Hello,

I run the structures teaching workshop at a technical college. We need a small shape-changing truss lattice robot: a see-through mat of rigid, open cells that lies on a table and bends itself into new shapes. Students should see what braced cells, hinges and loose chains each do. We would take ten a year, for ourselves and partner colleges, at about 1,500 euros each.

With its middle resting on the table, the mat should make a trough with both sides at least 50 mm up, wings whose tips turn level again, and a cradle with the near and far edges raised. Each crease should reach 30 degrees from flat within 2 seconds. It lifts only itself. It must be silent and hold a shape through a lesson without power. A wait of 15 seconds between changes is fine. We expect 1,000 changes over its life, judged by eye.

We want at least 15 cells. Students should be able to tip each one by hand, 50 degrees either way, and find it where they left it. A few cells along two opposite sides should carry a hand-set flap that swings 100 degrees either way. Please leave some loose members trailing at the near and far edges, and a couple of spare pieces to pass round.

Laid flat, lead aside, it must fit a tray 240 x 220 mm and 40 mm deep, and weigh no more than 45 g. A finger pressing with 10 N on the middle of any bar mustn't bend the bar for good. Hands stay off while it is powered. The room is dry, at 15 to 30 °C.

Our control box gives 24 V, 1 A in all, through twelve timed outputs that switch to ground at up to 0.5 A each. Its limp cable may trail after the mat, and ends in a keyed 14-way micro connector, two rows of seven at 0.35 mm pitch.

We have a bench lathe, a drill press, a small wire bender and a soldering bench, and would like to make spares ourselves.

Regards,
Workshop lead

## Design

**What has to lift what**

The mat lifts only itself, so its own mass is the load. The worst crease is one that raises two columns of cells. The twelve outputs limit me to six creases if each is driven both ways. The tray limits the plan, and the need to hold a shape in silence without power will decide the drive.

**A square net with cells on it**

A tetrahedron is the smallest cell that six bars make rigid, so I use that. For the net beneath I compare triangles with squares. A triangular net of five by three pitches has seven more inner fold lines than a square one. Driven both ways, they would bring the outputs to 26. A square net has four inner rails and two inner rows: six folds, twelve outputs. It curls only one way at a time, across or lengthwise, which is all the three shapes ask.

Each bar of a row is the keel of one cell, which hangs on the net by that keel alone and can tip about it. Each of the four rows carries five cells, 20 in all. With only two in the near row, the near edge would rise in two columns of five.

Bars are 32 mm long and 2 mm thick. Tubes of that diameter meeting at 60° touch 1.73 mm short of their common corner, so I allow 1.75 and the cell's edge is 35.5 mm. A pitch of 37 mm leaves play between neighbours. Five pitches make 185 mm and three make 111 mm, which leaves room in the tray for a loose bar at each end of the rails.

**The bar**

There are 159 bars: 120 in cells, 12 in flaps, 18 in rails and 9 in the loose chains. They set the mass. Steel tube of 2 x 0.25 weighs 0.35 g a bar, or 55 g in all, and breaks the limit. With a 0.15 wall it is 0.22 g, or 35 g in all. The finger load gives 10 N x 32 mm / 4 = 80 N mm on a section modulus of 0.375 mm³, or 213 MPa. That is about the yield of annealed 304, so I order hard-drawn tube.

The price settles the rest. One length serves every place, cut from stock tube and faced on a lathe, with no tooling. Both edges of each rim are broken by 0.04 mm, because line and enamelled wire run over them.

Four loops of 0.18 mm braided aramid, one round each face, hold a cell together. Aramid doesn't melt near the heaters.

**Bending without motors**

A geared motor of even 6 mm is three times as thick as a bar, and it hums. Bare tendons to servos off the mat would have a lever of about 1 mm at the tube's wall. Fold 3 needs about 7 N mm, so the tendon pulls with 7 N on a mat that weighs 0.42 N, and drags it across the table.

I choose shape-memory wire, which is hinge and motor in one. At each hinge two nickel-titanium wires lie side by side across the gap between two tubes, free over 10 mm. One is set to bend 60° up when hot, the other 60° down. Cold, both are soft and stay as they are bent, so the shape holds without power.

Fold 3 carries about 17 g with its centre some 43 mm out: 0.167 N x 43 mm = 7.2 N mm, over four hinges. I take 250 MPa hot and 70 MPa cold as typical stresses. A 0.5 mm wire then gives (250 - 70) x 0.5³ / 6 = 3.75 N mm net, so four hinges give 15. A 0.4 mm wire would give 7.7 in all and hold only 6.0 when cold, which is too little. Cold, the eight 0.5 mm wires hold 8 x 70 x 0.5³ / 6 = 11.7 N mm.

The wires need heat. Current straight through one loses: 18 mm of it has about 0.07 ohm, so 0.8 W takes over 3 A, and an output gives 0.5. I wind two 360 ohm coils on each wire, in series: 24 V / 720 ohm = 33 mA, 0.8 W. The wires of one fold and direction lie in parallel. The largest fold has six hinges and takes 0.2 A. Folds 2 to 5 together heat 16 wires: 0.53 A, 12.8 W.

The free 10 mm weighs 0.0127 g and needs about 0.8 J to reach 110 °C and change phase. A 2 s pulse brings 1.6 J.

**Cores, crossings and friction**

The wires need an anchor that leaves room for line and conductors. That is the core, a 1.4 x 0.1 tube, 27 mm long, inside each net bar. The wires are bonded 4 mm deep in its ends. The rail bars are bonded on their cores, while the keels turn on theirs.

Rails lie on the table and rows cross over them, 0.77 mm higher from axis to axis. Most crossings are lashed with aramid and fixed with epoxy. Five row ends have a drilled bead instead, of PPSU, since heater coils at 120 °C reach into two of them. The loose beads see no heat and are acetal. Both are turned, as a mould can't pay at 160 beads a year.

A 0.4 mm rubber thread glued in each keel is squeezed to 0.28 mm by the core. I estimate that it slips at 1.8 N mm, while cell and flap ask about 0.3. Snips of wire past each end of the core keep the cell from wandering.

Each flap is two ordinary bars bonded on a bent 0.4 mm wire, whose ends turn in two tight silicone sleeves in the cell's top edge. Six flaps sit on the outer cells of the three rows behind the near one.

**Lead and conductors**

Twelve switched conductors and two common ones fill the 14 contacts. They are enamelled copper of 0.05 mm, twisted to 0.25 mm. They run along the near row, up rail 2 and along each further row, with a slack bow at each lashed node on the way. Epoxy in the first bead grips the lead.

**Building and mending it**

Bars are strung into cells, and the cords, cores and stops follow. A flap's bars can't pass the cranks of its finished wire, so the soft wire is opened there to take them, and bent back as its ends go into the sleeves. Each node is made on a jig: wires, heaters, then the lashing. Where there is a bead, it comes first and the wires are pushed through it. The net grows from the left: a rail, the cells whose cores go on to its wires, the next rail. Then come chains, crimps and plug.

The college can cut bars and cores, turn beads and bend flap wires. Wires, cord, rubber, silicone tube, crimps and plug are bought. A leg bar is replaced by cutting its two loops. A hinge wire is bonded at both ends, so changing one is slow work.

**Against the brief**

- Trough, 50 mm: met by geometry. At 45° a fold, the sides stand 37 x (sin 45° + sin 90°) = 63 mm up.
- Wings: met by geometry, with folds 3 and 4 up and 2 and 5 down by the same angle.
- 30° at each crease: met by geometry. The least range is 35°, up at folds b and c.
- Cradle: met by geometry. Both edges rise over their full width, by 37 x sin 35° = 21 mm. Before fold b passes about 19°, the cell at each end of the row behind the near one must be raised and its flap swung out by hand.
- 2 s: to be tested. I plan 30°/s, so 45° takes 1.5 s.
- 15 s wait: to be tested. I estimate 8 s of cooling.
- Room at 15 to 30 °C: to be tested. The wire changes at 90 °C, far above the room, but it heats slowest at 15 °C and cools slowest at 30 °C, so both times must be taken there, under the hood.
- Silent: met, as nothing runs.
- Holding unpowered: to be tested. Fold 3 has 11.7 N mm against 7.2, a factor of 1.6. It drives with 2.1, on typical stresses, so the lift behind all three shapes is to be tested too. Each batch of wire must be tried.
- 1,000 changes: not shown. The wire's skin is stretched 4.6 % at most (105° over 10 mm), and I estimate 6 % in the two hinges that lie in beads. Makers of such wire advise about 4 % or less for repeated strokes. Before release the free length must grow until the skin keeps to that, and a hinge must then be cycled.
- Cells: met, 20, tipping 56.5° each way. Some neighbours must be tipped aside and some flaps swung out first, and for the far row the mat must be picked up, so that the loose chains hang clear. That they stay put is to be tested.
- Flaps: met, 126° each way, if the next cell inward is tipped alike. Where the cell lies on a face, the mat must be picked up for the full swing. Whether the sleeves grip a flap well enough to keep it as set must still be tried.
- Loose members and spares: met, 9 bars in chains and two loose beads.
- Tray: met, about 221 x 198 x 35 mm with the flaps swung aside; one that points straight up from an upright cell is too tall. Each chain has one bar, as a second at the near edge would bring the 198 mm to as much as 229.
- 45 g: not sure yet, 43 g by estimate. That leaves only 2 g, and a wall 0.01 mm thicker adds 2.1 g to the bars. The order must limit the tube's wall, and the first mat must be weighed.
- 10 N on a bar: met for the bar, at 213 MPa. A core that took it all alone would see about 540 MPa, close to what hard-drawn tube bears, so this is to be tested. The hinge wires will bend, and the next stroke straightens them. The unheated wires at the ends of rows and rails and a flap's soft wire can bend too, and have to be set right by hand.
- Control box: met, 0.53 A of 1 A in all, at most 0.2 A of 0.5 A an output, twelve outputs.
- Connector: open. The plug has a key and 14 contacts at the right pitch, but no maker's sheet fixes its outline yet, so I must ask the workshop for the connector's make and type.
- 1,500 euros: not costed. One bar size, stock tube and no moulds serve it; 80 knotted loops, 112 coils and the hood work against it. Hours and bought parts must be priced before release.

Two more weak spots remain. The coils are partly exposed at the nodes and reach 120 °C, so hands must wait for the cooling. Students may not, so a clear hood comes in the box with each mat, and stays over it while it is powered and until the coils are safe to touch. Before release that wait must be timed and marked on the hood. It is a cover of 3 mm acrylic, open below and 360 x 260 x 120 mm inside: a flap can stand about 91 mm up in the trough, and the plug lies under the hood too. The control box's cable passes through a notch 10 mm wide and 5 mm high in its lower edge. And the full trough lifts the lead's corner so far that the plug is dragged nearly 70 mm over the table. The model shows the mat alone, without the hood.

design.py (build123d, millimetres) builds the pieces and their assembly, and ends with product, the parts list, where each made piece names the folder of its shop programs. Its other words: bodies: what moves as one, the first standing still; joins: how the copies of a body hold; joints: a tree, each at 0 in the pose drawn; flexible: thin and springy; loops: pins that close a linkage; cables: drawn only; order: each copy with the way it comes from, and how far; show: about six seconds of the product at work; beside: lies by the product; bends: pressed aside as the other moves; yearly: how many are made in a year; spec: the ratings, loads, sizes and flows of such a product; drives: what moves each axis.

FILE: design.py
"""Shape-changing tube lattice: 20 strung tetrahedra on a square net of tubes, bent at its nodes by shape-memory wire."""
import math
from collections import defaultdict
from itertools import combinations

from build123d import *


# Strut
STRUT_LENGTH = 32
STRUT_D = 2
STRUT_BORE = 1.7
STRUT_BREAK = 0.04  # both edges of each rim, so that they cut neither line, conductor nor finger

# Bead
BEAD_D = 4
BEAD_LENGTH = 3.7
BEAD_HOLE = 1
BEAD_BREAK = 0.1

# Node bead: the pale ones at the ends of rows. The row passes through its middle, the rail through a cross hole below
NODE_BEAD_D = 3.8
NODE_BEAD_LENGTH = 3.4
NODE_BEAD_HOLE = 1.4
NODE_BEAD_DROP = 0.6  # of the cross hole
NODE_BEADS = [(0, 0), (5, 0), (5, 1), (5, 2), (5, 3)]  # (rail, row), counted from 0

LINE_D = 0.18
KNOT_D = 0.4
LINE_BEND = 0.3  # round the rims of two struts
LINE_RUN = (STRUT_BORE - LINE_D) / 2  # a taut loop lies against the wall of the bore
KNOT_SHIFT = 0.15  # a knot stands off that wall

# Line crimp: a soft brass sleeve, which a crosswise bite of the pliers leaves with four knobs
CRIMP_WIDE = 3.4
CRIMP_LENGTH = 2.8
CRIMP_KNOB = 1.6
CRIMP_WEB = 0.8
CRIMP_SLIT = 0.5
CRIMP_PLAY = 0.3  # free line on each side of it

# Tip crimp: a micro sleeve, squeezed flat and so just wider than a strut's bore
TIP_WIDE = 1.9
TIP_LENGTH = 1
TIP_WALL = 0.15

# Cell: a regular tetrahedron that tips about its keel; the opposite edge is its ridge
SETBACK = 1.75  # rims that meet at 60 degrees stop this far short of their corner
EDGE = STRUT_LENGTH + 2 * SETBACK
RIDGE_HEIGHT = EDGE / math.sqrt(2)
ALTITUDE = EDGE * math.sin(math.radians(60))
LYING = 56.5  # tilt at which a corner lies on the table
OUT_OF_WAY = 20  # leaning back this far, a far cell lets the one in front of it pass
RAISED = 30  # at this tilt a cell holds its flap clear of a rail that rises under it
CELL_TILTS = [  # row by row from the near edge, positive toward it
    [LYING, LYING, LYING, LYING, LYING],
    [LYING, LYING, LYING, LYING, LYING],
    [31, LYING, 27, LYING, 53],
    [-28, 14, 28, 25, -55],
]

# Friction cord: a rubber thread, glued along the keel's bore between the loops. The core squeezes it by 30 %,
# so that a cell slips at 1.8 N mm and stays as it is set: the weight of cell and flap turns it with 0.3 at most
CORD_D = 0.4
CORD_LENGTH = 8

# Keel stop: a snip of wire, bonded in the keel's bore past each end of the core, so that the cell can't wander along it
STOP_D = 0.4
STOP_LENGTH = 1.3
STOP_PLAY = 0.15

# Flap: two struts strung on a triangle of soft wire, whose ends turn in two tight sleeves in the ridge.
FLAP_SLANT = 58  # of its struts to the ridge
FLAP_LIFT = 3  # of their feet from the ridge's axis
FLAP_TIP_GAP = 0.85  # from each strut's tip to the flap's middle
FLAP_SWING = 126  # each way from straight out, to the cell's legs
FLAP_ANGLES = {(0, 1): -60, (0, 2): -82, (0, 3): -115, (4, 1): 62, (4, 2): -99, (4, 3): -96}  # (column, row)
FLAP_WIRE_D = 0.4
FLAP_WIRE_BEND = 0.5
FLAP_WIRE_GAP = 2  # between its ends
FLAP_WIRE_CRANK = 1.6  # past the ridge's mouth, where it turns square out and so can't slide off
SLEEVE_D = 1.8
SLEEVE_BORE = 0.3
SLEEVE_LENGTH = 4
SLEEVE_DEPTH = 0.5  # behind the ridge's mouth

# Hinge: at a node two wires lie side by side in the gap between the tubes, and are bonded in a core inside each tube.
# Such a pair bends easily up and down, and is stiff in the plane of the net
WIRE_D = 0.5
WIRE_SIDE = 0.33  # from the core's axis
WIRE_FREE = 10  # the length that bends
WIRE_BOND = 4
WIRE_PAST = 1  # where a row or rail ends, two plain wires end this far past the node
CORE_D = 1.4
CORE_BORE = 1.2
CORE_BREAK = 0.03
BOND_GAP = 0.02  # to a strut's wall, on the side where a core or wire lies
CORE_DROP = (STRUT_BORE - CORE_D) / 2 - BOND_GAP
HEATER_D = 0.58
HEATER_LENGTH = 3.6
HEATER_HOT = 120  # degrees C at the end of a pulse
HEATER_FROM = 1.1  # from the node, clear of the lashing

# Drive: the wires are nickel-titanium. Cold, they are soft and stay as they are bent, so the mat keeps any shape
# without power. One of each pair is set to bend upward when its heater warms it, the other downward.
# A hot wire bends with 5.2 N mm and its cold mate resists with 1.5, which leaves 3.75 a hinge, either way:
#   fold                              2     3     4     5     b     c
#   hinges                            4     4     4     4     6     6
#   they give, N mm                   15    15    15    15    22    22
#   they hold when cold, N mm         12    12    12    12    17    17
#   weight asks at most, N mm         2.3   7.2   7.1   2.0   4.7   4.5
FOLD_UP = {"row": 45, "rail": 35}  # about where neighbouring cells meet
FOLD_DOWN = 40  # about where legs meet the rails
FOLD_SET = 60  # the bend that a hot wire seeks, so a pair spans 120; at the range's other end a wire's skin is stretched 4.6 %
FOLD_SPEED = 30
HOT_STRESS = 250  # MPa
PEAK_STRESS = 400  # MPa, early in the stroke
COLD_STRESS = 70  # MPa

# Net: rails along Y lie on the table, rows of keels along X cross over them
PITCH = 37
COLUMNS = 5
ROWS = len(CELL_TILTS)
MIDDLE = COLUMNS // 2
FAR = ROWS - 1
BASE = 1  # the middle square behind this row stays on the table
BEAD_Z = BEAD_D / 2
ROW_Z = NODE_BEAD_D / 2
RAIL_Z = STRUT_D / 2 + CORE_DROP
CROSSING = ROW_Z - RAIL_Z
CORE_LENGTH = PITCH - WIRE_FREE
RIGHT_CRIMPS = {1: (0, 0), 2: (-20, 0.4), 3: (75, 1.5)}  # row: degrees askew toward +Y, and free line
CRIMP_GAP = 1.1  # from a bare node to its row's crimp

# Tails: (rail, end) and their runs of (degrees askew toward +X, free line, what is strung on it)
TAILS = {
    (1, "near"): [(0, 3.2, ["Bead"]), (7, 0.3, ["Strut", "Tip crimp"])],
    (2, "near"): [(-6, 4, ["Strut", "Tip crimp"])],
    (3, "near"): [(2, 3, ["Strut", "Bead", "Tip crimp"])],
    (4, "near"): [(-1, 5, ["Strut", "Bead", "Tip crimp"])],
    (5, "near"): [(13, 6.5, ["Strut", "Bead"]), (-60, 1.3, ["Line crimp"])],
    (1, "far"): [(22, 2.5, ["Strut", "Bead", "Tip crimp"])],
    (2, "far"): [(-2, 2.5, ["Strut", "Bead", "Tip crimp"])],
    (3, "far"): [(7, 2.5, ["Strut", "Bead", "Tip crimp"])],
    (4, "far"): [(-13, 3.2, ["Bead"]), (-13, 0.3, ["Strut", "Bead", "Tip crimp"])],
}
TAIL_HANG = 45  # a tail's droop when the mat is picked up
TAIL_DROOP = 0.9  # of the height by which a fold lifts its root
STRUNG = {"Strut": STRUT_LENGTH, "Bead": BEAD_LENGTH, "Line crimp": CRIMP_LENGTH + 2 * CRIMP_PLAY, "Tip crimp": TIP_LENGTH}
SPARE_BEADS = [(92.5, 18.5), (92.5, 55.5)]  # in the middle column, each inside the open face of any cell that tips over it
LINE_END = [(198, -1, 1), (209, -6, 0.2)]  # the near row's line is left long

# Lines and conductors run through the cores, over the wires in a row and under them in a rail, and make a slack bow round each lashing
LANE = 0.38  # from the core's axis
LANE_SIDE = 0.14  # line to one side, conductors to the other
LANE_BOW = 0.65  # at a node
LANE_TURN = 1.1  # along row and rail from a node, where conductors pass from one to the other
FEED_RAIL = 1  # carries the conductors from row to row
HEATER_WIRE_D = 0.04  # over its enamel

# Lead: 14 enamelled copper wires of 0.05, twisted together
LEAD_D = 0.25
LEAD_WAY = [(-15, 3, 1), (-26, 3, 1), (-42, 0, 9), (-58, -3, 15), (-70, -6, 12), (-80, -8, 6)]

# Plug: a keyed micro socket strip; no maker's sheet fixes its outline
PLUG_AT = (-89, -10)
PLUG_HEADING = 195
PLUG_LENGTH = 1.8
PLUG_WIDTH = 2.6
PLUG_HEIGHT = 1.4
PLUG_EDGE = 0.15
PLUG_KEY = 0.35
CONTACTS = (7, 2)
CONTACT_PITCH = 0.35
CONTACT_D = 0.2
CONTACT_LENGTH = 1

X, Y, Z = Vector(1, 0, 0), Vector(0, 1, 0), Vector(0, 0, 1)


def polar(degrees, length=1):
    return Vector(length, 0).rotate(Axis.Z, degrees)


FLAP_TIP = Vector(FLAP_TIP_GAP, FLAP_LIFT + polar(FLAP_SLANT, STRUT_LENGTH).Y)
FLAP_FOOT = FLAP_TIP + polar(-FLAP_SLANT, STRUT_LENGTH)
FLAP_RUN = FLAP_TIP + polar(-FLAP_SLANT - 90, (STRUT_BORE - FLAP_WIRE_D) / 2 - BOND_GAP)  # the wire lies along the struts' inner walls
FLAP_APEX = FLAP_RUN.Y + FLAP_RUN.X * math.tan(math.radians(FLAP_SLANT))
FLAP_CORNER = STRUT_LENGTH / 2 + FLAP_WIRE_CRANK
FLAP_KNEE = FLAP_APEX - FLAP_CORNER * math.tan(math.radians(FLAP_SLANT))
LEFT, RIGHT, FRONT, BACK = range(4)
CORNERS = [Vector(-EDGE / 2, 0, 0), Vector(EDGE / 2, 0, 0), Vector(0, -EDGE / 2, RIDGE_HEIGHT), Vector(0, EDGE / 2, RIDGE_HEIGHT)]
CENTRE = Vector(0, 0, RIDGE_HEIGHT / 2)
WIRE_HALF = WIRE_FREE / 2 + WIRE_BOND


def cut_tube(outside, bore, length, edge=0):
    with BuildPart() as tube:
        with BuildSketch():
            Circle(outside / 2)
            Circle(bore / 2, mode=Mode.SUBTRACT)
        extrude(amount=length / 2, both=True)
        if edge:
            chamfer(tube.edges().filter_by(GeomType.CIRCLE), edge)
    return tube.part


def cut_rod(diameter, length):
    with BuildPart() as rod:
        with BuildSketch():
            Circle(diameter / 2)
        extrude(amount=length / 2, both=True)
    return rod.part


def make_strut():
    return cut_tube(STRUT_D, STRUT_BORE, STRUT_LENGTH, STRUT_BREAK)


def make_core():
    return cut_tube(CORE_D, CORE_BORE, CORE_LENGTH, CORE_BREAK)


def make_flap_sleeve():
    """At its free size."""
    return cut_tube(SLEEVE_D, SLEEVE_BORE, SLEEVE_LENGTH)


def make_heater():
    """A close coil of enamelled resistance wire; its turns aren't drawn"""
    return cut_tube(HEATER_D, WIRE_D, HEATER_LENGTH)


def make_hinge_wire():
    """Half of a wire. The wire is one length; its inner and outer half go with the two tubes that it joins"""
    return cut_rod(WIRE_D, WIRE_HALF)


def make_end_wire():
    return cut_rod(WIRE_D, WIRE_HALF + WIRE_PAST)


def make_friction_cord():
    """At its free size."""
    return cut_rod(CORD_D, CORD_LENGTH)


def make_keel_stop():
    return cut_rod(STOP_D, STOP_LENGTH)


def drilled_ball(diameter, length, hole):
    with BuildPart() as ball:
        with BuildSketch(Plane.XZ):
            Circle(diameter / 2)
            with Locations((hole / 2, 0)):
                Rectangle(diameter, length, align=(Align.MIN, Align.CENTER), mode=Mode.INTERSECT)
        revolve(axis=Axis.Z)
        chamfer(ball.edges().filter_by(GeomType.CIRCLE).group_by(SortBy.RADIUS)[0], BEAD_BREAK)
    return ball.part


def make_bead():
    return drilled_ball(BEAD_D, BEAD_LENGTH, BEAD_HOLE)


def make_node_bead():
    """The row runs along Z, the rail along X."""
    ball = drilled_ball(NODE_BEAD_D, NODE_BEAD_LENGTH, NODE_BEAD_HOLE)
    with BuildPart() as bead:
        add(ball)
        with BuildSketch(Plane.YZ):
            with Locations((-NODE_BEAD_DROP, 0)):
                Circle(NODE_BEAD_HOLE / 2)
        extrude(amount=NODE_BEAD_D, both=True, mode=Mode.SUBTRACT)
    return bead.part


def make_line_crimp():
    """The line runs along Z."""
    with BuildPart() as crimp:
        with BuildSketch():
            SlotOverall(CRIMP_WIDE - CRIMP_WEB, CRIMP_WEB)
        extrude(amount=(CRIMP_LENGTH - CRIMP_WEB) / 2, both=True)
        with Locations(Plane.XZ), GridLocations(CRIMP_WIDE - CRIMP_KNOB, CRIMP_LENGTH - CRIMP_KNOB, 2, 2):
            Sphere(CRIMP_KNOB / 2)
        with BuildSketch():
            SlotOverall(CRIMP_SLIT, LINE_D)
        extrude(amount=CRIMP_LENGTH, both=True, mode=Mode.SUBTRACT)
    return crimp.part


def make_tip_crimp():
    with BuildPart() as crimp:
        with BuildSketch():
            SlotOverall(TIP_WIDE, LINE_D + 2 * TIP_WALL)
            SlotOverall(TIP_WIDE - 2 * TIP_WALL, LINE_D, mode=Mode.SUBTRACT)
        extrude(amount=TIP_LENGTH / 2, both=True)
    return crimp.part


def knotted_loop(corners, bend, knot):
    """Line drawn round the corners and closed by a knot."""
    with BuildPart() as loop:
        with BuildLine() as way:
            FilletPolyline(*corners, radius=bend, close=True)
        with BuildSketch(Plane(way.line @ 0, z_dir=way.line % 0)):
            Circle(LINE_D / 2)
        sweep(path=way.line)
        with Locations(knot):
            Sphere(KNOT_D / 2)
    return loop.part


def make_face_loop():
    """Runs through the three struts of one face of a cell; its knot is pulled into a strut."""
    reach = 2 * ALTITUDE / 3 - 2 * LINE_RUN
    return knotted_loop([polar(turn, reach) for turn in (90, 210, 330)], LINE_BEND, (0, -reach / 2 - KNOT_SHIFT))


def make_lashing():
    """Runs slantwise round the four wires of a node."""
    off = (WIRE_D + LINE_D) / 2
    wide, high = (WIRE_SIDE + off) * math.sqrt(2), CROSSING / 2 + off
    return knotted_loop([(wide, high), (-wide, high), (-wide, -high), (wide, -high)], off, (wide + KNOT_SHIFT, 0))


def make_flap_wire():
    """Its two ends lie on X, the axis of the ridge."""
    half = [(FLAP_WIRE_GAP / 2, 0), (FLAP_CORNER, 0), (FLAP_CORNER, FLAP_KNEE)]
    with BuildPart() as wire:
        with BuildLine() as way:
            FilletPolyline(*half, (0, FLAP_APEX), *((-x, y) for x, y in reversed(half)), radius=FLAP_WIRE_BEND)
        with BuildSketch(Plane.YZ.offset(FLAP_WIRE_GAP / 2)):
            Circle(FLAP_WIRE_D / 2)
        sweep(path=way.line)
    return wire.part


def make_plug():
    """The lead enters at z = 0; a bevel along one edge keys it."""
    with BuildPart() as plug:
        with BuildSketch() as outline:
            Rectangle(PLUG_WIDTH, PLUG_HEIGHT)
            chamfer(outline.vertices().group_by(Axis.Y)[-1].sort_by(Axis.X)[-1], PLUG_KEY)
            fillet(outline.vertices(), PLUG_EDGE)
        extrude(amount=PLUG_LENGTH)
        with BuildSketch(Plane.XY.offset(PLUG_LENGTH)):
            with GridLocations(CONTACT_PITCH, CONTACT_PITCH, *CONTACTS):
                Circle(CONTACT_D / 2)
        extrude(amount=-CONTACT_LENGTH, mode=Mode.SUBTRACT)
        with BuildSketch():
            Circle(LEAD_D / 2)
        extrude(amount=(PLUG_LENGTH - CONTACT_LENGTH) / 2, mode=Mode.SUBTRACT)
    return plug.part


# Layout. Rails are named 1 to 6 from the left, rows a to d from the near edge; a tube of the net is (kind, i, j)
places, bodies = defaultdict(list), defaultdict(list)
joins, joints, loops, bends, drives, cables = [], [], [], [], [], []
ROW_NAMES = "abcd"
CELLS = [(i, j) for j, row in enumerate(CELL_TILTS) for i in range(len(row))]
NODES = [(i, j) for j, row in enumerate(CELL_TILTS) for i in range(len(row) + 1)]
TUBES = [("row", i, j) for i, j in CELLS] + [("rail", i, j) for i, j in NODES if j < FAR]
WAYS = {"row": X, "rail": Y}
FACES = [(LEFT, FRONT, BACK), (RIGHT, BACK, FRONT), (LEFT, BACK, RIGHT), (RIGHT, FRONT, LEFT)]  # the knot lies between the first two


def put(piece, body, place):
    """Adds a copy of a piece to a body, and gives the copy's name."""
    places[piece].append(place)
    bodies[body].append(f"{piece}-{len(places[piece])}")
    return bodies[body][-1]


def along(middle, way):
    """Stands a strung piece on a line, with its x axis level."""
    return Plane(middle, x_dir=Z.cross(way), z_dir=way).location


def spot(place, point):
    """Where a point of a placed piece lies in the product."""
    return (place * Pos(point)).position


def aim(place, way):
    """Where a direction of a placed piece points in the product."""
    return spot(place, way) - place.position


def node(kind, i, j):
    """Where the row or the rail passes a node."""
    return Vector(i * PITCH, j * PITCH, ROW_Z if kind == "row" else RAIL_Z)


def middle_of(kind, i, j):
    return node(kind, i, j) + WAYS[kind] * PITCH / 2


def square(i, j):
    return f"square {i + 1}{ROW_NAMES[j:j + 2]}"


def owner(kind, i, j):
    """A tube goes with the square on its inner side."""
    return square(i, j - (j > BASE)) if kind == "row" else square(i - (i > MIDDLE), j)


def tubes_at(kind, i, j):
    """The one or two tubes of a row or rail that meet at a node, the inner one first, and the way from it to the node."""
    before, after = ((kind, i - 1, j) if kind == "row" else (kind, i, j - 1)), (kind, i, j)
    after_first = i <= MIDDLE if kind == "row" else j <= BASE
    tubes = [tube for tube in ((after, before) if after_first else (before, after)) if tube in TUBES]
    return tubes, WAYS[kind] if tubes[0] == before else -WAYS[kind]


def node_body(i, j):
    return owner(*tubes_at("rail", i, j)[0][0])


def cell(i, j):
    return f"cell {i + 1}{ROW_NAMES[j]}"


def cell_place(i, j):
    return Pos(middle_of("row", i, j)) * Rot(CELL_TILTS[j][i], 0, 0) * Pos(0, 0, CORE_DROP)


def turn_to(i, j, tilt):
    """The joint value at which a cell has this tilt."""
    return {f"{cell(i, j)} tilt": tilt - CELL_TILTS[j][i]}


def flaps_out(cells):
    """The joint values at which the flaps of these cells point away from the mat."""
    return {f"{cell(i, j)} flap": math.copysign(90, i - MIDDLE) - angle for (i, j), angle in FLAP_ANGLES.items() if (i, j) in cells}


def lower(*copies):
    return {"put": list(copies), "from": Z, "travel": 2 * EDGE}


def in_place(copy, how):
    return {"put": [copy], "in_place": how}


def string_on(copy, way):
    return {"put": [copy], "from": way, "travel": PITCH}


def build(name, steps, way, travel=PITCH):
    """Builds a group aside, and brings it in along a straight way."""
    return [{"group": name, "steps": steps}, {"put": [f"@{name}"], "from": way, "travel": travel}]


# Cores: each keel turns on one, and each rail strut is bonded on one
TABLE = square(MIDDLE, BASE)
bodies[TABLE] = []
cores = {tube: put("Core", owner(*tube), along(middle_of(*tube), WAYS[tube[0]])) for tube in TUBES}
rail_struts = {tube: put("Strut", owner(*tube), along(middle_of(*tube) - Z * CORE_DROP, Y)) for tube in TUBES if tube[0] == "rail"}
joins += [[copy, cores[tube], "glue"] for tube, copy in rail_struts.items()]


def wire_pair(kind, i, j):
    """The two wires of a row or rail at a node, each as a list of its halves, and their heaters. Epoxy for 150 C bonds them in the cores."""
    tubes, way = tubes_at(kind, i, j)
    pair, coils = [], []
    for side in (1, -1):
        at = node(kind, i, j) + way.cross(Z) * side * WIRE_SIDE
        if len(tubes) == 1:
            pair.append([put("End wire", owner(*tubes[0]), along(at + way * (WIRE_PAST - WIRE_HALF) / 2, way))])
        else:
            halves = list(zip(("Hinge wire, inner half", "Hinge wire, outer half"), tubes, (-way, way)))
            pair.append([put(piece, owner(*tube), along(at + out * WIRE_HALF / 2, out)) for piece, tube, out in halves])
            coils.append([put("Heater", owner(*tube), along(at + out * (HEATER_FROM + HEATER_LENGTH / 2), out)) for _, tube, out in halves])
            joins.extend([coil, half, "tie"] for coil, half in zip(coils[-1], pair[-1]))
        joins.extend([half, cores[tube], "glue"] for half, tube in zip(pair[-1], tubes))
    return pair, coils


# Nodes: the row's wires cross over the rail's, and are lashed to them and fixed with a drop of epoxy; a node bead takes the lashing's place.
# Every inner node bends both in its row and in its rail. Its wires also let a square warp by some degrees, which isn't modelled
wires, heaters, knots = {}, {}, {}
for i, j in NODES:
    for kind in WAYS:
        wires[kind, i, j], heaters[kind, i, j] = wire_pair(kind, i, j)
    body = node_body(i, j)
    if (i, j) in NODE_BEADS:
        knots[i, j] = put("Node bead", body, along(node("row", i, j), X))
    else:
        slant = tubes_at("row", i, j)[1] + tubes_at("rail", i, j)[1]
        knots[i, j] = put("Lashing", body, Plane(node("row", i, j) - Z * CROSSING / 2, x_dir=slant.cross(Z), z_dir=slant).location)
    for kind in WAYS:
        way = tubes_at(kind, i, j)[1]
        for side, wire in zip((1, -1), wires[kind, i, j]):
            for half in wire:  # the slanted turn crosses one wire of a pair on its inner half, and the other on its outer
                fixed = half in bodies[body]
                if (i, j) in NODE_BEADS and fixed:
                    joins.append([knots[i, j], half, "glue"])
                elif (i, j) in NODE_BEADS:
                    bends.append([half, knots[i, j]])
                elif fixed and (len(wire) == 1 or side * way.cross(Z).dot(slant) > 0):
                    joins.append([knots[i, j], half, "tie"])


def hinge_moment(stress):
    """N m that a hinge gives: its hot wire bends with this stress, against the cold one."""
    return (stress - COLD_STRESS) * WIRE_D**3 / 6 / 1000


# Folds: the hinges along one rail (folds 2 to 5) or one row (folds b and c) are heated together; each column has its own share of
# folds b and c. Like any sheet, the mat curls one way at a time, across or lengthwise. The ranges are the controller's
folds = defaultdict(list)
for (kind, i, j), coils in heaters.items():
    if coils:
        folds[f"fold {i + 1 if kind == 'row' else ROW_NAMES[j]}"].append((kind, i, j))
fold_joints = defaultdict(list)
for fold, hinges in folds.items():
    for kind, i, j in hinges:
        tubes, way = tubes_at(kind, i, j)
        on, moves = (owner(*tube) for tube in tubes)
        line = {"at": node(kind, i, j), "axis": way.cross(Z)}
        if kind == "row" and j not in (BASE, BASE + 1):
            loops.append({"between": [on, moves], **line})
        elif not any(joint["moves"] == moves for joint in joints):
            name = fold if kind == "row" else f"{fold} of column {i + (i <= MIDDLE)}"
            count = sum(kind == "row" or owner(*tubes_at(*hinge)[0][1]) == moves for hinge in hinges)
            fold_joints[fold].append(name)
            joints.append({"name": name, "type": "hinge", "on": on, "moves": moves, **line, "range": [-FOLD_DOWN, FOLD_UP[kind]]})
            if (kind, j) == ("rail", BASE):
                outer = [(0, BASE), (COLUMNS - 1, BASE)]  # these cells' flaps hang over the near row
                joints[-1]["after"] = turn_to(0, BASE, RAISED) | turn_to(COLUMNS - 1, BASE, RAISED) | flaps_out(outer)
            drives.append({"joint": name, "by": wires[kind, i, j][0], "speed": FOLD_SPEED,
                           "rated": round(count * hinge_moment(HOT_STRESS), 4), "peak": round(count * hinge_moment(PEAK_STRESS), 4)})

# Cells: six struts and a loop round each face
struts, cell_steps = {}, {}
for i, j in CELLS:
    place, core = cell_place(i, j), cores["row", i, j]
    corner = [spot(place, point) for point in CORNERS]
    own = struts[i, j] = {}
    steps = cell_steps[i, j] = []
    for face in FACES:
        a, b, c = (corner[k] for k in face)
        loop = put("Face loop", cell(i, j), Plane((a + b + c) / 3, x_dir=b - a, z_dir=(b - a).cross(c - a)).location)
        for p, q in combinations(sorted(face), 2):
            if (p, q) not in own:
                middle = (corner[p] + corner[q]) / 2
                own[p, q] = put("Strut", cell(i, j), along(middle, corner[q] - corner[p]))
                steps.append(string_on(own[p, q], (middle - spot(place, CENTRE)).normalized()))
            joins.append([loop, own[p, q], "tie"])
        steps.append(in_place(loop, "threaded"))
    cord = put("Friction cord", cell(i, j), along(spot(place, Z * (STRUT_BORE - CORD_D) / 2), X))
    joins.append([cord, own[LEFT, RIGHT], "glue"])
    steps += [in_place(cord, "threaded"), string_on(core, X)]
    for out in (X, -X):
        stop = put("Keel stop", cell(i, j), along(spot(place, out * ((CORE_LENGTH + STOP_LENGTH) / 2 + STOP_PLAY) + Z * (STRUT_BORE - STOP_D) / 2), X))
        joins.append([stop, own[LEFT, RIGHT], "glue"])
        steps.append(string_on(stop, out))
    # It tips from face to face when what lies behind it gives way, and stays where it is left
    clear = flaps_out([key for key in CELLS if abs(key[0] - i) <= 1])
    for k in range(j + 1, ROWS):
        clear |= turn_to(i, k, -LYING if k < FAR else min(-OUT_OF_WAY, CELL_TILTS[k][i]))
    if j == FAR:
        clear |= {f"far tail {rail + 1}.tilt": -TAIL_HANG for rail in (i, i + 1) if (rail, "far") in TAILS}
    tilt = CELL_TILTS[j][i]
    joints.append({"name": f"{cell(i, j)} tilt", "type": "hinge", "on": owner("row", i, j), "moves": cell(i, j), "at": middle_of("row", i, j),
                   "axis": X, "range": [-LYING - tilt, LYING - tilt], "after": clear, "holds_by": [cord, core], "lifted": j == FAR})

# Flaps
for (i, j), angle in FLAP_ANGLES.items():
    body, steps = f"{cell(i, j)} flap", cell_steps[i, j]
    place = cell_place(i, j) * Pos(0, 0, RIDGE_HEIGHT) * Rot(0, angle, 0) * Plane.YZ.location
    wire = put("Flap wire", body, place)
    for side in (1, -1):
        out = aim(place, X * side)
        sleeve = put("Flap sleeve", cell(i, j), along(place.position + out * ((STRUT_LENGTH - SLEEVE_LENGTH) / 2 - SLEEVE_DEPTH), out))
        foot, tip = (spot(place, (side * end.X, end.Y)) for end in (FLAP_FOOT, FLAP_TIP))
        copy = put("Strut", body, along((foot + tip) / 2, tip - foot))
        joins += [[sleeve, struts[i, j][FRONT, BACK], "press"], [copy, wire, "glue"]]
        steps += [string_on(sleeve, out), string_on(copy, (tip - foot).normalized() if side > 0 else aim(place, polar(90 + FLAP_SLANT)))]
    steps.append(in_place(wire, "threaded"))
    joints.append({"name": body, "type": "hinge", "on": cell(i, j), "moves": body, "at": place.position, "axis": aim(place, X),
                   "range": [-FLAP_SWING - angle, FLAP_SWING - angle], "holds_by": [sleeve, wire], "lifted": CELL_TILTS[j][i] == LYING})

string_steps = []


def string(body, start, way, pieces):
    """Strings pieces end to end, and gives the line's way through them."""
    points = [[body, start, way]]
    for piece in pieces:
        middle = start + way * STRUNG[piece] / 2
        string_steps.append(string_on(put(piece, body, along(middle, way)), way))
        points.append([body, middle, way])
        start += way * STRUNG[piece]
    return points + [[body, start, way]]


def backward(points):
    return [[body, point, -way] for body, point, way in reversed(points)]


def trailing(start, stops, owners):
    """A smooth way over the table, from start through the stops."""
    way = [start, *map(Vector, stops), Vector(stops[-1])]
    return [[body, way[k], (way[k + 1] - way[k - 1]).normalized()] for k, body in enumerate(owners, 1)]


def lane(kind, side, off):
    """From the axis of a row or rail to where its line (side -1) or its conductors (side 1) lie."""
    return Z.cross(WAYS[kind]) * side * LANE_SIDE + Z * (off if kind == "row" else -off)


def at_node(kind, i, j, side):
    return [node_body(i, j), node(kind, i, j) + lane(kind, side, LANE if (i, j) in NODE_BEADS else LANE_BOW), WAYS[kind]]


def through(kind, nodes, side):
    """A way along a row or rail, past these nodes and through the cores between them."""
    points = []
    for i, j in nodes[:-1]:
        middle = middle_of(kind, i, j) + lane(kind, side, LANE)
        points += [at_node(kind, i, j, side), *([owner(kind, i, j), middle + WAYS[kind] * end * CORE_LENGTH / 2, WAYS[kind]] for end in (-1, 1))]
    return points + [at_node(kind, *nodes[-1], side)]


def cable(d, finish, points):
    cables.append({"d": d, "finish": finish, "through": points})


# Row lines: each row is strung on one, between two crimps. The near row's is knotted in its beads; the knots aren't drawn
for j, row in enumerate(CELL_TILTS):
    last = len(row)
    line = through("row", [(i, j) for i in range(last + 1)], -1)
    mouth = line[-1][1] + X * NODE_BEAD_LENGTH / 2
    if j in RIGHT_CRIMPS:
        askew, free = RIGHT_CRIMPS[j]
        line = backward(string(node_body(0, j), line[0][1] - X * CRIMP_GAP, -X, ["Line crimp"])) + line
        line += string(node_body(last, j), mouth + polar(askew, free), polar(askew), ["Line crimp"])
    else:
        line += [[node_body(last, j), mouth, X], *trailing(mouth, LINE_END, [node_body(last, j)] * len(LINE_END))]
    cable(LINE_D, "grey plastic", line)

# Rail lines: each runs through its rail and on into the tails, which swing any way until they meet something
tails = []
for i in range(COLUMNS + 1):
    nodes, ends = [key for key in NODES if key[0] == i], {}
    for end, (_, j), sign in (("near", nodes[0], -1), ("far", nodes[-1], 1)):
        body, point, ends[end], hangs_by = node_body(i, j), node("rail", i, j), [], None
        for askew, free, pieces in TAILS.get((i, end), []):
            # A run rises to its bead, or sinks until its end lies on the table
            reach, height = free + sum(STRUNG[piece] for piece in pieces), STRUT_D / 2
            if "Bead" in pieces:
                reach, height = free + STRUT_LENGTH * ("Strut" in pieces) + BEAD_LENGTH / 2, BEAD_Z
            climb = (height - point.Z) / reach
            level = polar(sign * (90 - askew))
            way = level * math.sqrt(1 - climb**2) + Z * climb
            name = f"{body} tip" if ends[end] else f"{end} tail {i + 1}"
            joints.append({"name": name, "type": "ball", "on": body, "moves": name, "at": point, "axis": level, "slack": True})
            body = name
            ends[end] += string(body, point + way * free, way, pieces)
            point = ends[end][-1][1]
            hangs_by = hangs_by or (joints[-1] if "Strut" in pieces else None)
        if hangs_by:
            tails.append((hangs_by, point))
    cable(LINE_D, "grey plastic", backward(ends["near"]) + through("rail", nodes, -1) + ends["far"])

spare_beads = [put("Bead", TABLE, along(Vector(*at, BEAD_Z), Y)) for at in SPARE_BEADS]


def turn(i, j, corner, down):
    """Where conductors pass between row and rail, in a corner of a node, just clear of its lashing."""
    return [node_body(i, j), node("row", i, j) - Z * CROSSING / 2 + (X - Y) * corner * LANE_TURN, (X + Y - Z * down * 2).normalized()]


# Lead: from the plug on the table through the first bead, where epoxy grips it, along the near row, and up the feed rail.
# A fold that lifts this corner high drags the plug along, which isn't modelled
plug_place = along(Vector(*PLUG_AT, PLUG_HEIGHT / 2), polar(PLUG_HEADING))
plug = put("Plug", TABLE, plug_place)
near_row = through("row", [(i, 0) for i in range(COLUMNS)], 1)
feed = through("rail", [(FEED_RAIL, j) for j in range(ROWS)], 1)
mouth = near_row[0][1] - X * NODE_BEAD_LENGTH / 2
arch = trailing(mouth, LEAD_WAY, [node_body(0, 0)] + [TABLE] * (len(LEAD_WAY) - 1))
lead = backward([[node_body(0, 0), mouth, -X], *arch, [TABLE, plug_place.position, polar(PLUG_HEADING)]])
cable(LEAD_D, "grey metal", lead + near_row)
cable(LEAD_D, "grey metal", [near_row[3 * FEED_RAIL - 1], turn(FEED_RAIL, 0, -1, 1), *feed[1:]])

# Each further row has a bundle of conductors past all of its heaters, spliced to the feed rail's
for j in range(1, ROWS):
    served = sorted({(i, k) for (_, i, k), coils in heaters.items() if coils and k == j})
    bundle = through("row", served, 1)
    cable(LEAD_D, "grey metal", bundle)
    cable(LEAD_D, "grey metal", [feed[3 * j - 1], turn(FEED_RAIL, j, 1, -1), bundle[3 * served.index((FEED_RAIL, j)) + 1]])

# The two coils on a wire are wound from one length; its two ends are soldered to their channel's conductor and to the common one
for (kind, i, j), coils in heaters.items():
    tubes, way = tubes_at(kind, i, j)
    for side, _ in zip((1, -1), coils):
        top = node(kind, i, j) + way.cross(Z) * side * WIRE_SIDE + Z * HEATER_D / 2
        for tube, out in zip(tubes, (-way, way)):
            start, (body, end, _) = top + out * (HEATER_FROM + HEATER_WIRE_D), at_node("row", i, j, 1)
            cable(HEATER_WIRE_D, "grey metal", [[owner(*tube), start, Z], [body, end, -out]])

if __name__ == "__main__":
    strut, bead, node_bead, line_crimp, tip_crimp = make_strut(), make_bead(), make_node_bead(), make_line_crimp(), make_tip_crimp()
    core, hinge_wire, end_wire, heater, lashing = make_core(), make_hinge_wire(), make_end_wire(), make_heater(), make_lashing()
    face_loop, friction_cord, flap_wire, flap_sleeve = make_face_loop(), make_friction_cord(), make_flap_wire(), make_flap_sleeve()
    keel_stop, plug_body = make_keel_stop(), make_plug()
    assembly = Compound(children=[
        *[place * strut for place in places["Strut"]],  # Strut
        *[place * bead for place in places["Bead"]],  # Bead
        *[place * node_bead for place in places["Node bead"]],  # Node bead
        *[place * line_crimp for place in places["Line crimp"]],  # Line crimp
        *[place * tip_crimp for place in places["Tip crimp"]],  # Tip crimp
        *[place * core for place in places["Core"]],  # Core
        *[place * hinge_wire for place in places["Hinge wire, inner half"]],  # Hinge wire, inner half
        *[place * hinge_wire for place in places["Hinge wire, outer half"]],  # Hinge wire, outer half
        *[place * end_wire for place in places["End wire"]],  # End wire
        *[place * heater for place in places["Heater"]],  # Heater
        *[place * lashing for place in places["Lashing"]],  # Lashing
        *[place * face_loop for place in places["Face loop"]],  # Face loop
        *[place * friction_cord for place in places["Friction cord"]],  # Friction cord
        *[place * keel_stop for place in places["Keel stop"]],  # Keel stop
        *[place * flap_wire for place in places["Flap wire"]],  # Flap wire
        *[place * flap_sleeve for place in places["Flap sleeve"]],  # Flap sleeve
        *[place * plug_body for place in places["Plug"]],  # Plug
    ])


def carried(body, move):
    """Where the folds take a body."""
    for joint in joints:
        if joint["moves"] == body:
            at = Pos(joint["at"])
            return carried(joint["on"], move) * at * Location((0, 0, 0), tuple(joint["axis"]), move.get(joint["name"], 0)) * at.inverse()
    return Location()


def shape(angles):
    """The folds at these angles and the others flat; the tails that they lift droop toward the table."""
    move = {name: angles.get(fold[-1], 0) for fold, names in fold_joints.items() for name in names}
    for joint, tip in tails:
        name, root, level, place = joint["name"], joint["at"], joint["axis"], carried(joint["on"], move)
        rise = min((spot(place, point) - point).Z for point in (root, tip))
        sink = min(TAIL_DROOP * rise / (tip - root).length, math.sin(math.radians(TAIL_HANG)))
        out = aim(place, level)
        way = aim(place.inverse(), Vector(out.X, out.Y).normalized() * math.sqrt(1 - sink**2) - Z * sink)
        move[f"{name}.tilt"] = round(math.degrees(math.atan2(way.Z, way.dot(level))))
        move[f"{name}.lean"] = round(math.degrees(math.asin(way.dot(level.cross(Z)))))
    return move


def node_steps(i, j):
    """A node is made on a jig: the rail's wires, the row's across them, their heaters, and the lashing."""
    steps = [{"put": [knots[i, j]]}] if (i, j) in NODE_BEADS else []
    for kind in ("rail", "row"):
        steps += [{"put": wire, "from": WAYS[kind], "travel": PITCH} for wire in wires[kind, i, j]]
        steps += [in_place(coil, "wound") for coils in heaters[kind, i, j] for coil in coils]
    return steps if (i, j) in NODE_BEADS else [*steps, in_place(knots[i, j], "tied")]


# The net grows from the left: a rail of nodes and struts, then the cells whose cores go on to its wires, then the next rail
net_steps = []
for i in range(COLUMNS + 1):
    rail_steps = []
    for j in (j for k, j in NODES if k == i):
        rail_steps += build(f"node {i + 1}{ROW_NAMES[j]}", node_steps(i, j), Y)
        if j < FAR:
            rail_steps += [string_on(cores["rail", i, j], Y), string_on(rail_struts["rail", i, j], Y)]
    net_steps += build(f"rail {i + 1}", rail_steps, X)
    for key in (key for key in CELLS if key[0] == i):
        net_steps += build(cell(*key), cell_steps[key], X)

HINGE_WIRE = {"bought": f"shape-memory actuator wire, NiTi 90 C, {WIRE_D} x {2 * WIRE_HALF:.0f}, set to a bend of {FOLD_SET} deg",
              "material": "nickel-titanium", "finish": "grey metal", "flexible": True}

product = {
    "name": "Shape-changing tube lattice",
    "yearly": 10,
    "pieces": {
        "Strut": {"folder": "strut", "material": "stainless steel 304", "finish": "stainless steel"},  # such tube is sold hard-drawn
        "Bead": {"folder": "bead", "material": "acetal (POM)", "finish": "#d5dfe4 plastic"},
        "Node bead": {"folder": "node_bead", "material": "PPSU", "finish": "#d5dfe4 plastic"},
        "Line crimp": {"bought": "crimp sleeve 2.5 x 2.5, squeezed crosswise", "material": "brass", "finish": "#a8a08c metal"},
        "Tip crimp": {"bought": "micro crimp sleeve 1.4 x 1, squeezed flat", "material": "nickel silver", "finish": "grey metal"},
        "Core": {"folder": "core", "material": "stainless steel 304", "finish": "stainless steel"},  # hard-drawn too
        "Hinge wire, inner half": HINGE_WIRE,
        "Hinge wire, outer half": HINGE_WIRE,
        "End wire": {"bought": f"nickel-titanium wire {WIRE_D} x {WIRE_HALF + WIRE_PAST:.0f}, soft when cold", "material": "nickel-titanium",
                     "finish": "grey metal", "flexible": True},
        "Heater": {"bought": "enamelled resistance wire 0.025, 97 turns, 360 ohm, 12 V 0.4 W", "material": "nichrome wire", "finish": "grey metal"},
        "Lashing": {"bought": f"braided aramid cord {LINE_D}, cut 60 and knotted", "material": "cord", "finish": "grey plastic"},
        "Face loop": {"bought": f"braided aramid cord {LINE_D}, cut 150 and knotted", "material": "cord", "finish": "grey plastic"},
        "Friction cord": {"bought": f"rubber thread {CORD_D}, 70 Shore A, cut {CORD_LENGTH}", "material": "rubber EPDM", "finish": "black rubber"},
        "Keel stop": {"bought": f"stainless wire {STOP_D}, cut {STOP_LENGTH}", "material": "stainless steel 304", "finish": "stainless steel"},
        "Flap wire": {"folder": "flap_wire", "material": "stainless steel 304", "finish": "stainless steel"},
        "Flap sleeve": {"bought": f"silicone tube {SLEEVE_BORE} x {SLEEVE_D}, cut {SLEEVE_LENGTH}", "material": "silicone", "finish": "black rubber"},
        "Plug": {"bought": f"micro plug, keyed, 14 contacts at {CONTACT_PITCH}, 0.3 A each", "material": "PBT-GF30", "finish": "dark grey plastic"},
    },
    "bodies": dict(bodies),
    "joins": joins,
    "joints": joints,
    "loops": loops,
    "bends": bends,
    "drives": drives,
    # Supply: 24 V, 1 A, from a control box off the table, through its 0.63 A fuse and a latching stop switch that cuts all heaters.
    # The box has 12 low-side switches of 0.5 A, an "up" and a "down" for each fold. Each wire's two coils lie in series (720 ohm, 33 mA),
    # and the wires of a channel in parallel between its conductor and the common +24 V:
    #   fold                    2      3      4      5      b      c
    #   up or down, A           0.13   0.13   0.13   0.13   0.2    0.2
    # At most folds 2 to 5 run together: 0.53 A, 12.8 W, on two common conductors. The plug's 14 contacts bear 0.3 A each.
    # All 14 conductors run in the lead, along the near row to rail 2, up that rail, and from it along each row.
    # A stroke is a pulse of up to 2 s, which takes the wire to 110 C; a one-shot timer in each switch ends it, and bars the fold
    # for 8 s while it cools. The mat has no brake, encoder, sensor or fan: a cold fold stays where it is, and shapes are set by eye
    "cables": cables,
    "order": [
        *net_steps,
        *string_steps,
        lower(plug),
        *[{"put": [copy], "path": [Z * BEAD_D, polar(210, EDGE / 3), Z * 2 * EDGE]} for copy in spare_beads],
    ],
    "beside": spare_beads,
    "show": [
        {"move": shape({"2": -30, "3": 30, "4": 30, "5": -30}), "seconds": 1},
        {"move": shape({"2": 35, "3": 40, "4": 40, "5": 35}), "seconds": 2.2},
        {"move": shape({}), "seconds": 1.4},
        {"move": shape({"b": 15, "c": 30}), "seconds": 1},
        {"move": shape({}), "seconds": 1},
    ],
    "spec": {"grams": 43,
             "volts": 24, "watts": 13, "hot": {f"Heater-{k + 1}": HEATER_HOT for k in range(len(places["Heater"]))}},
}
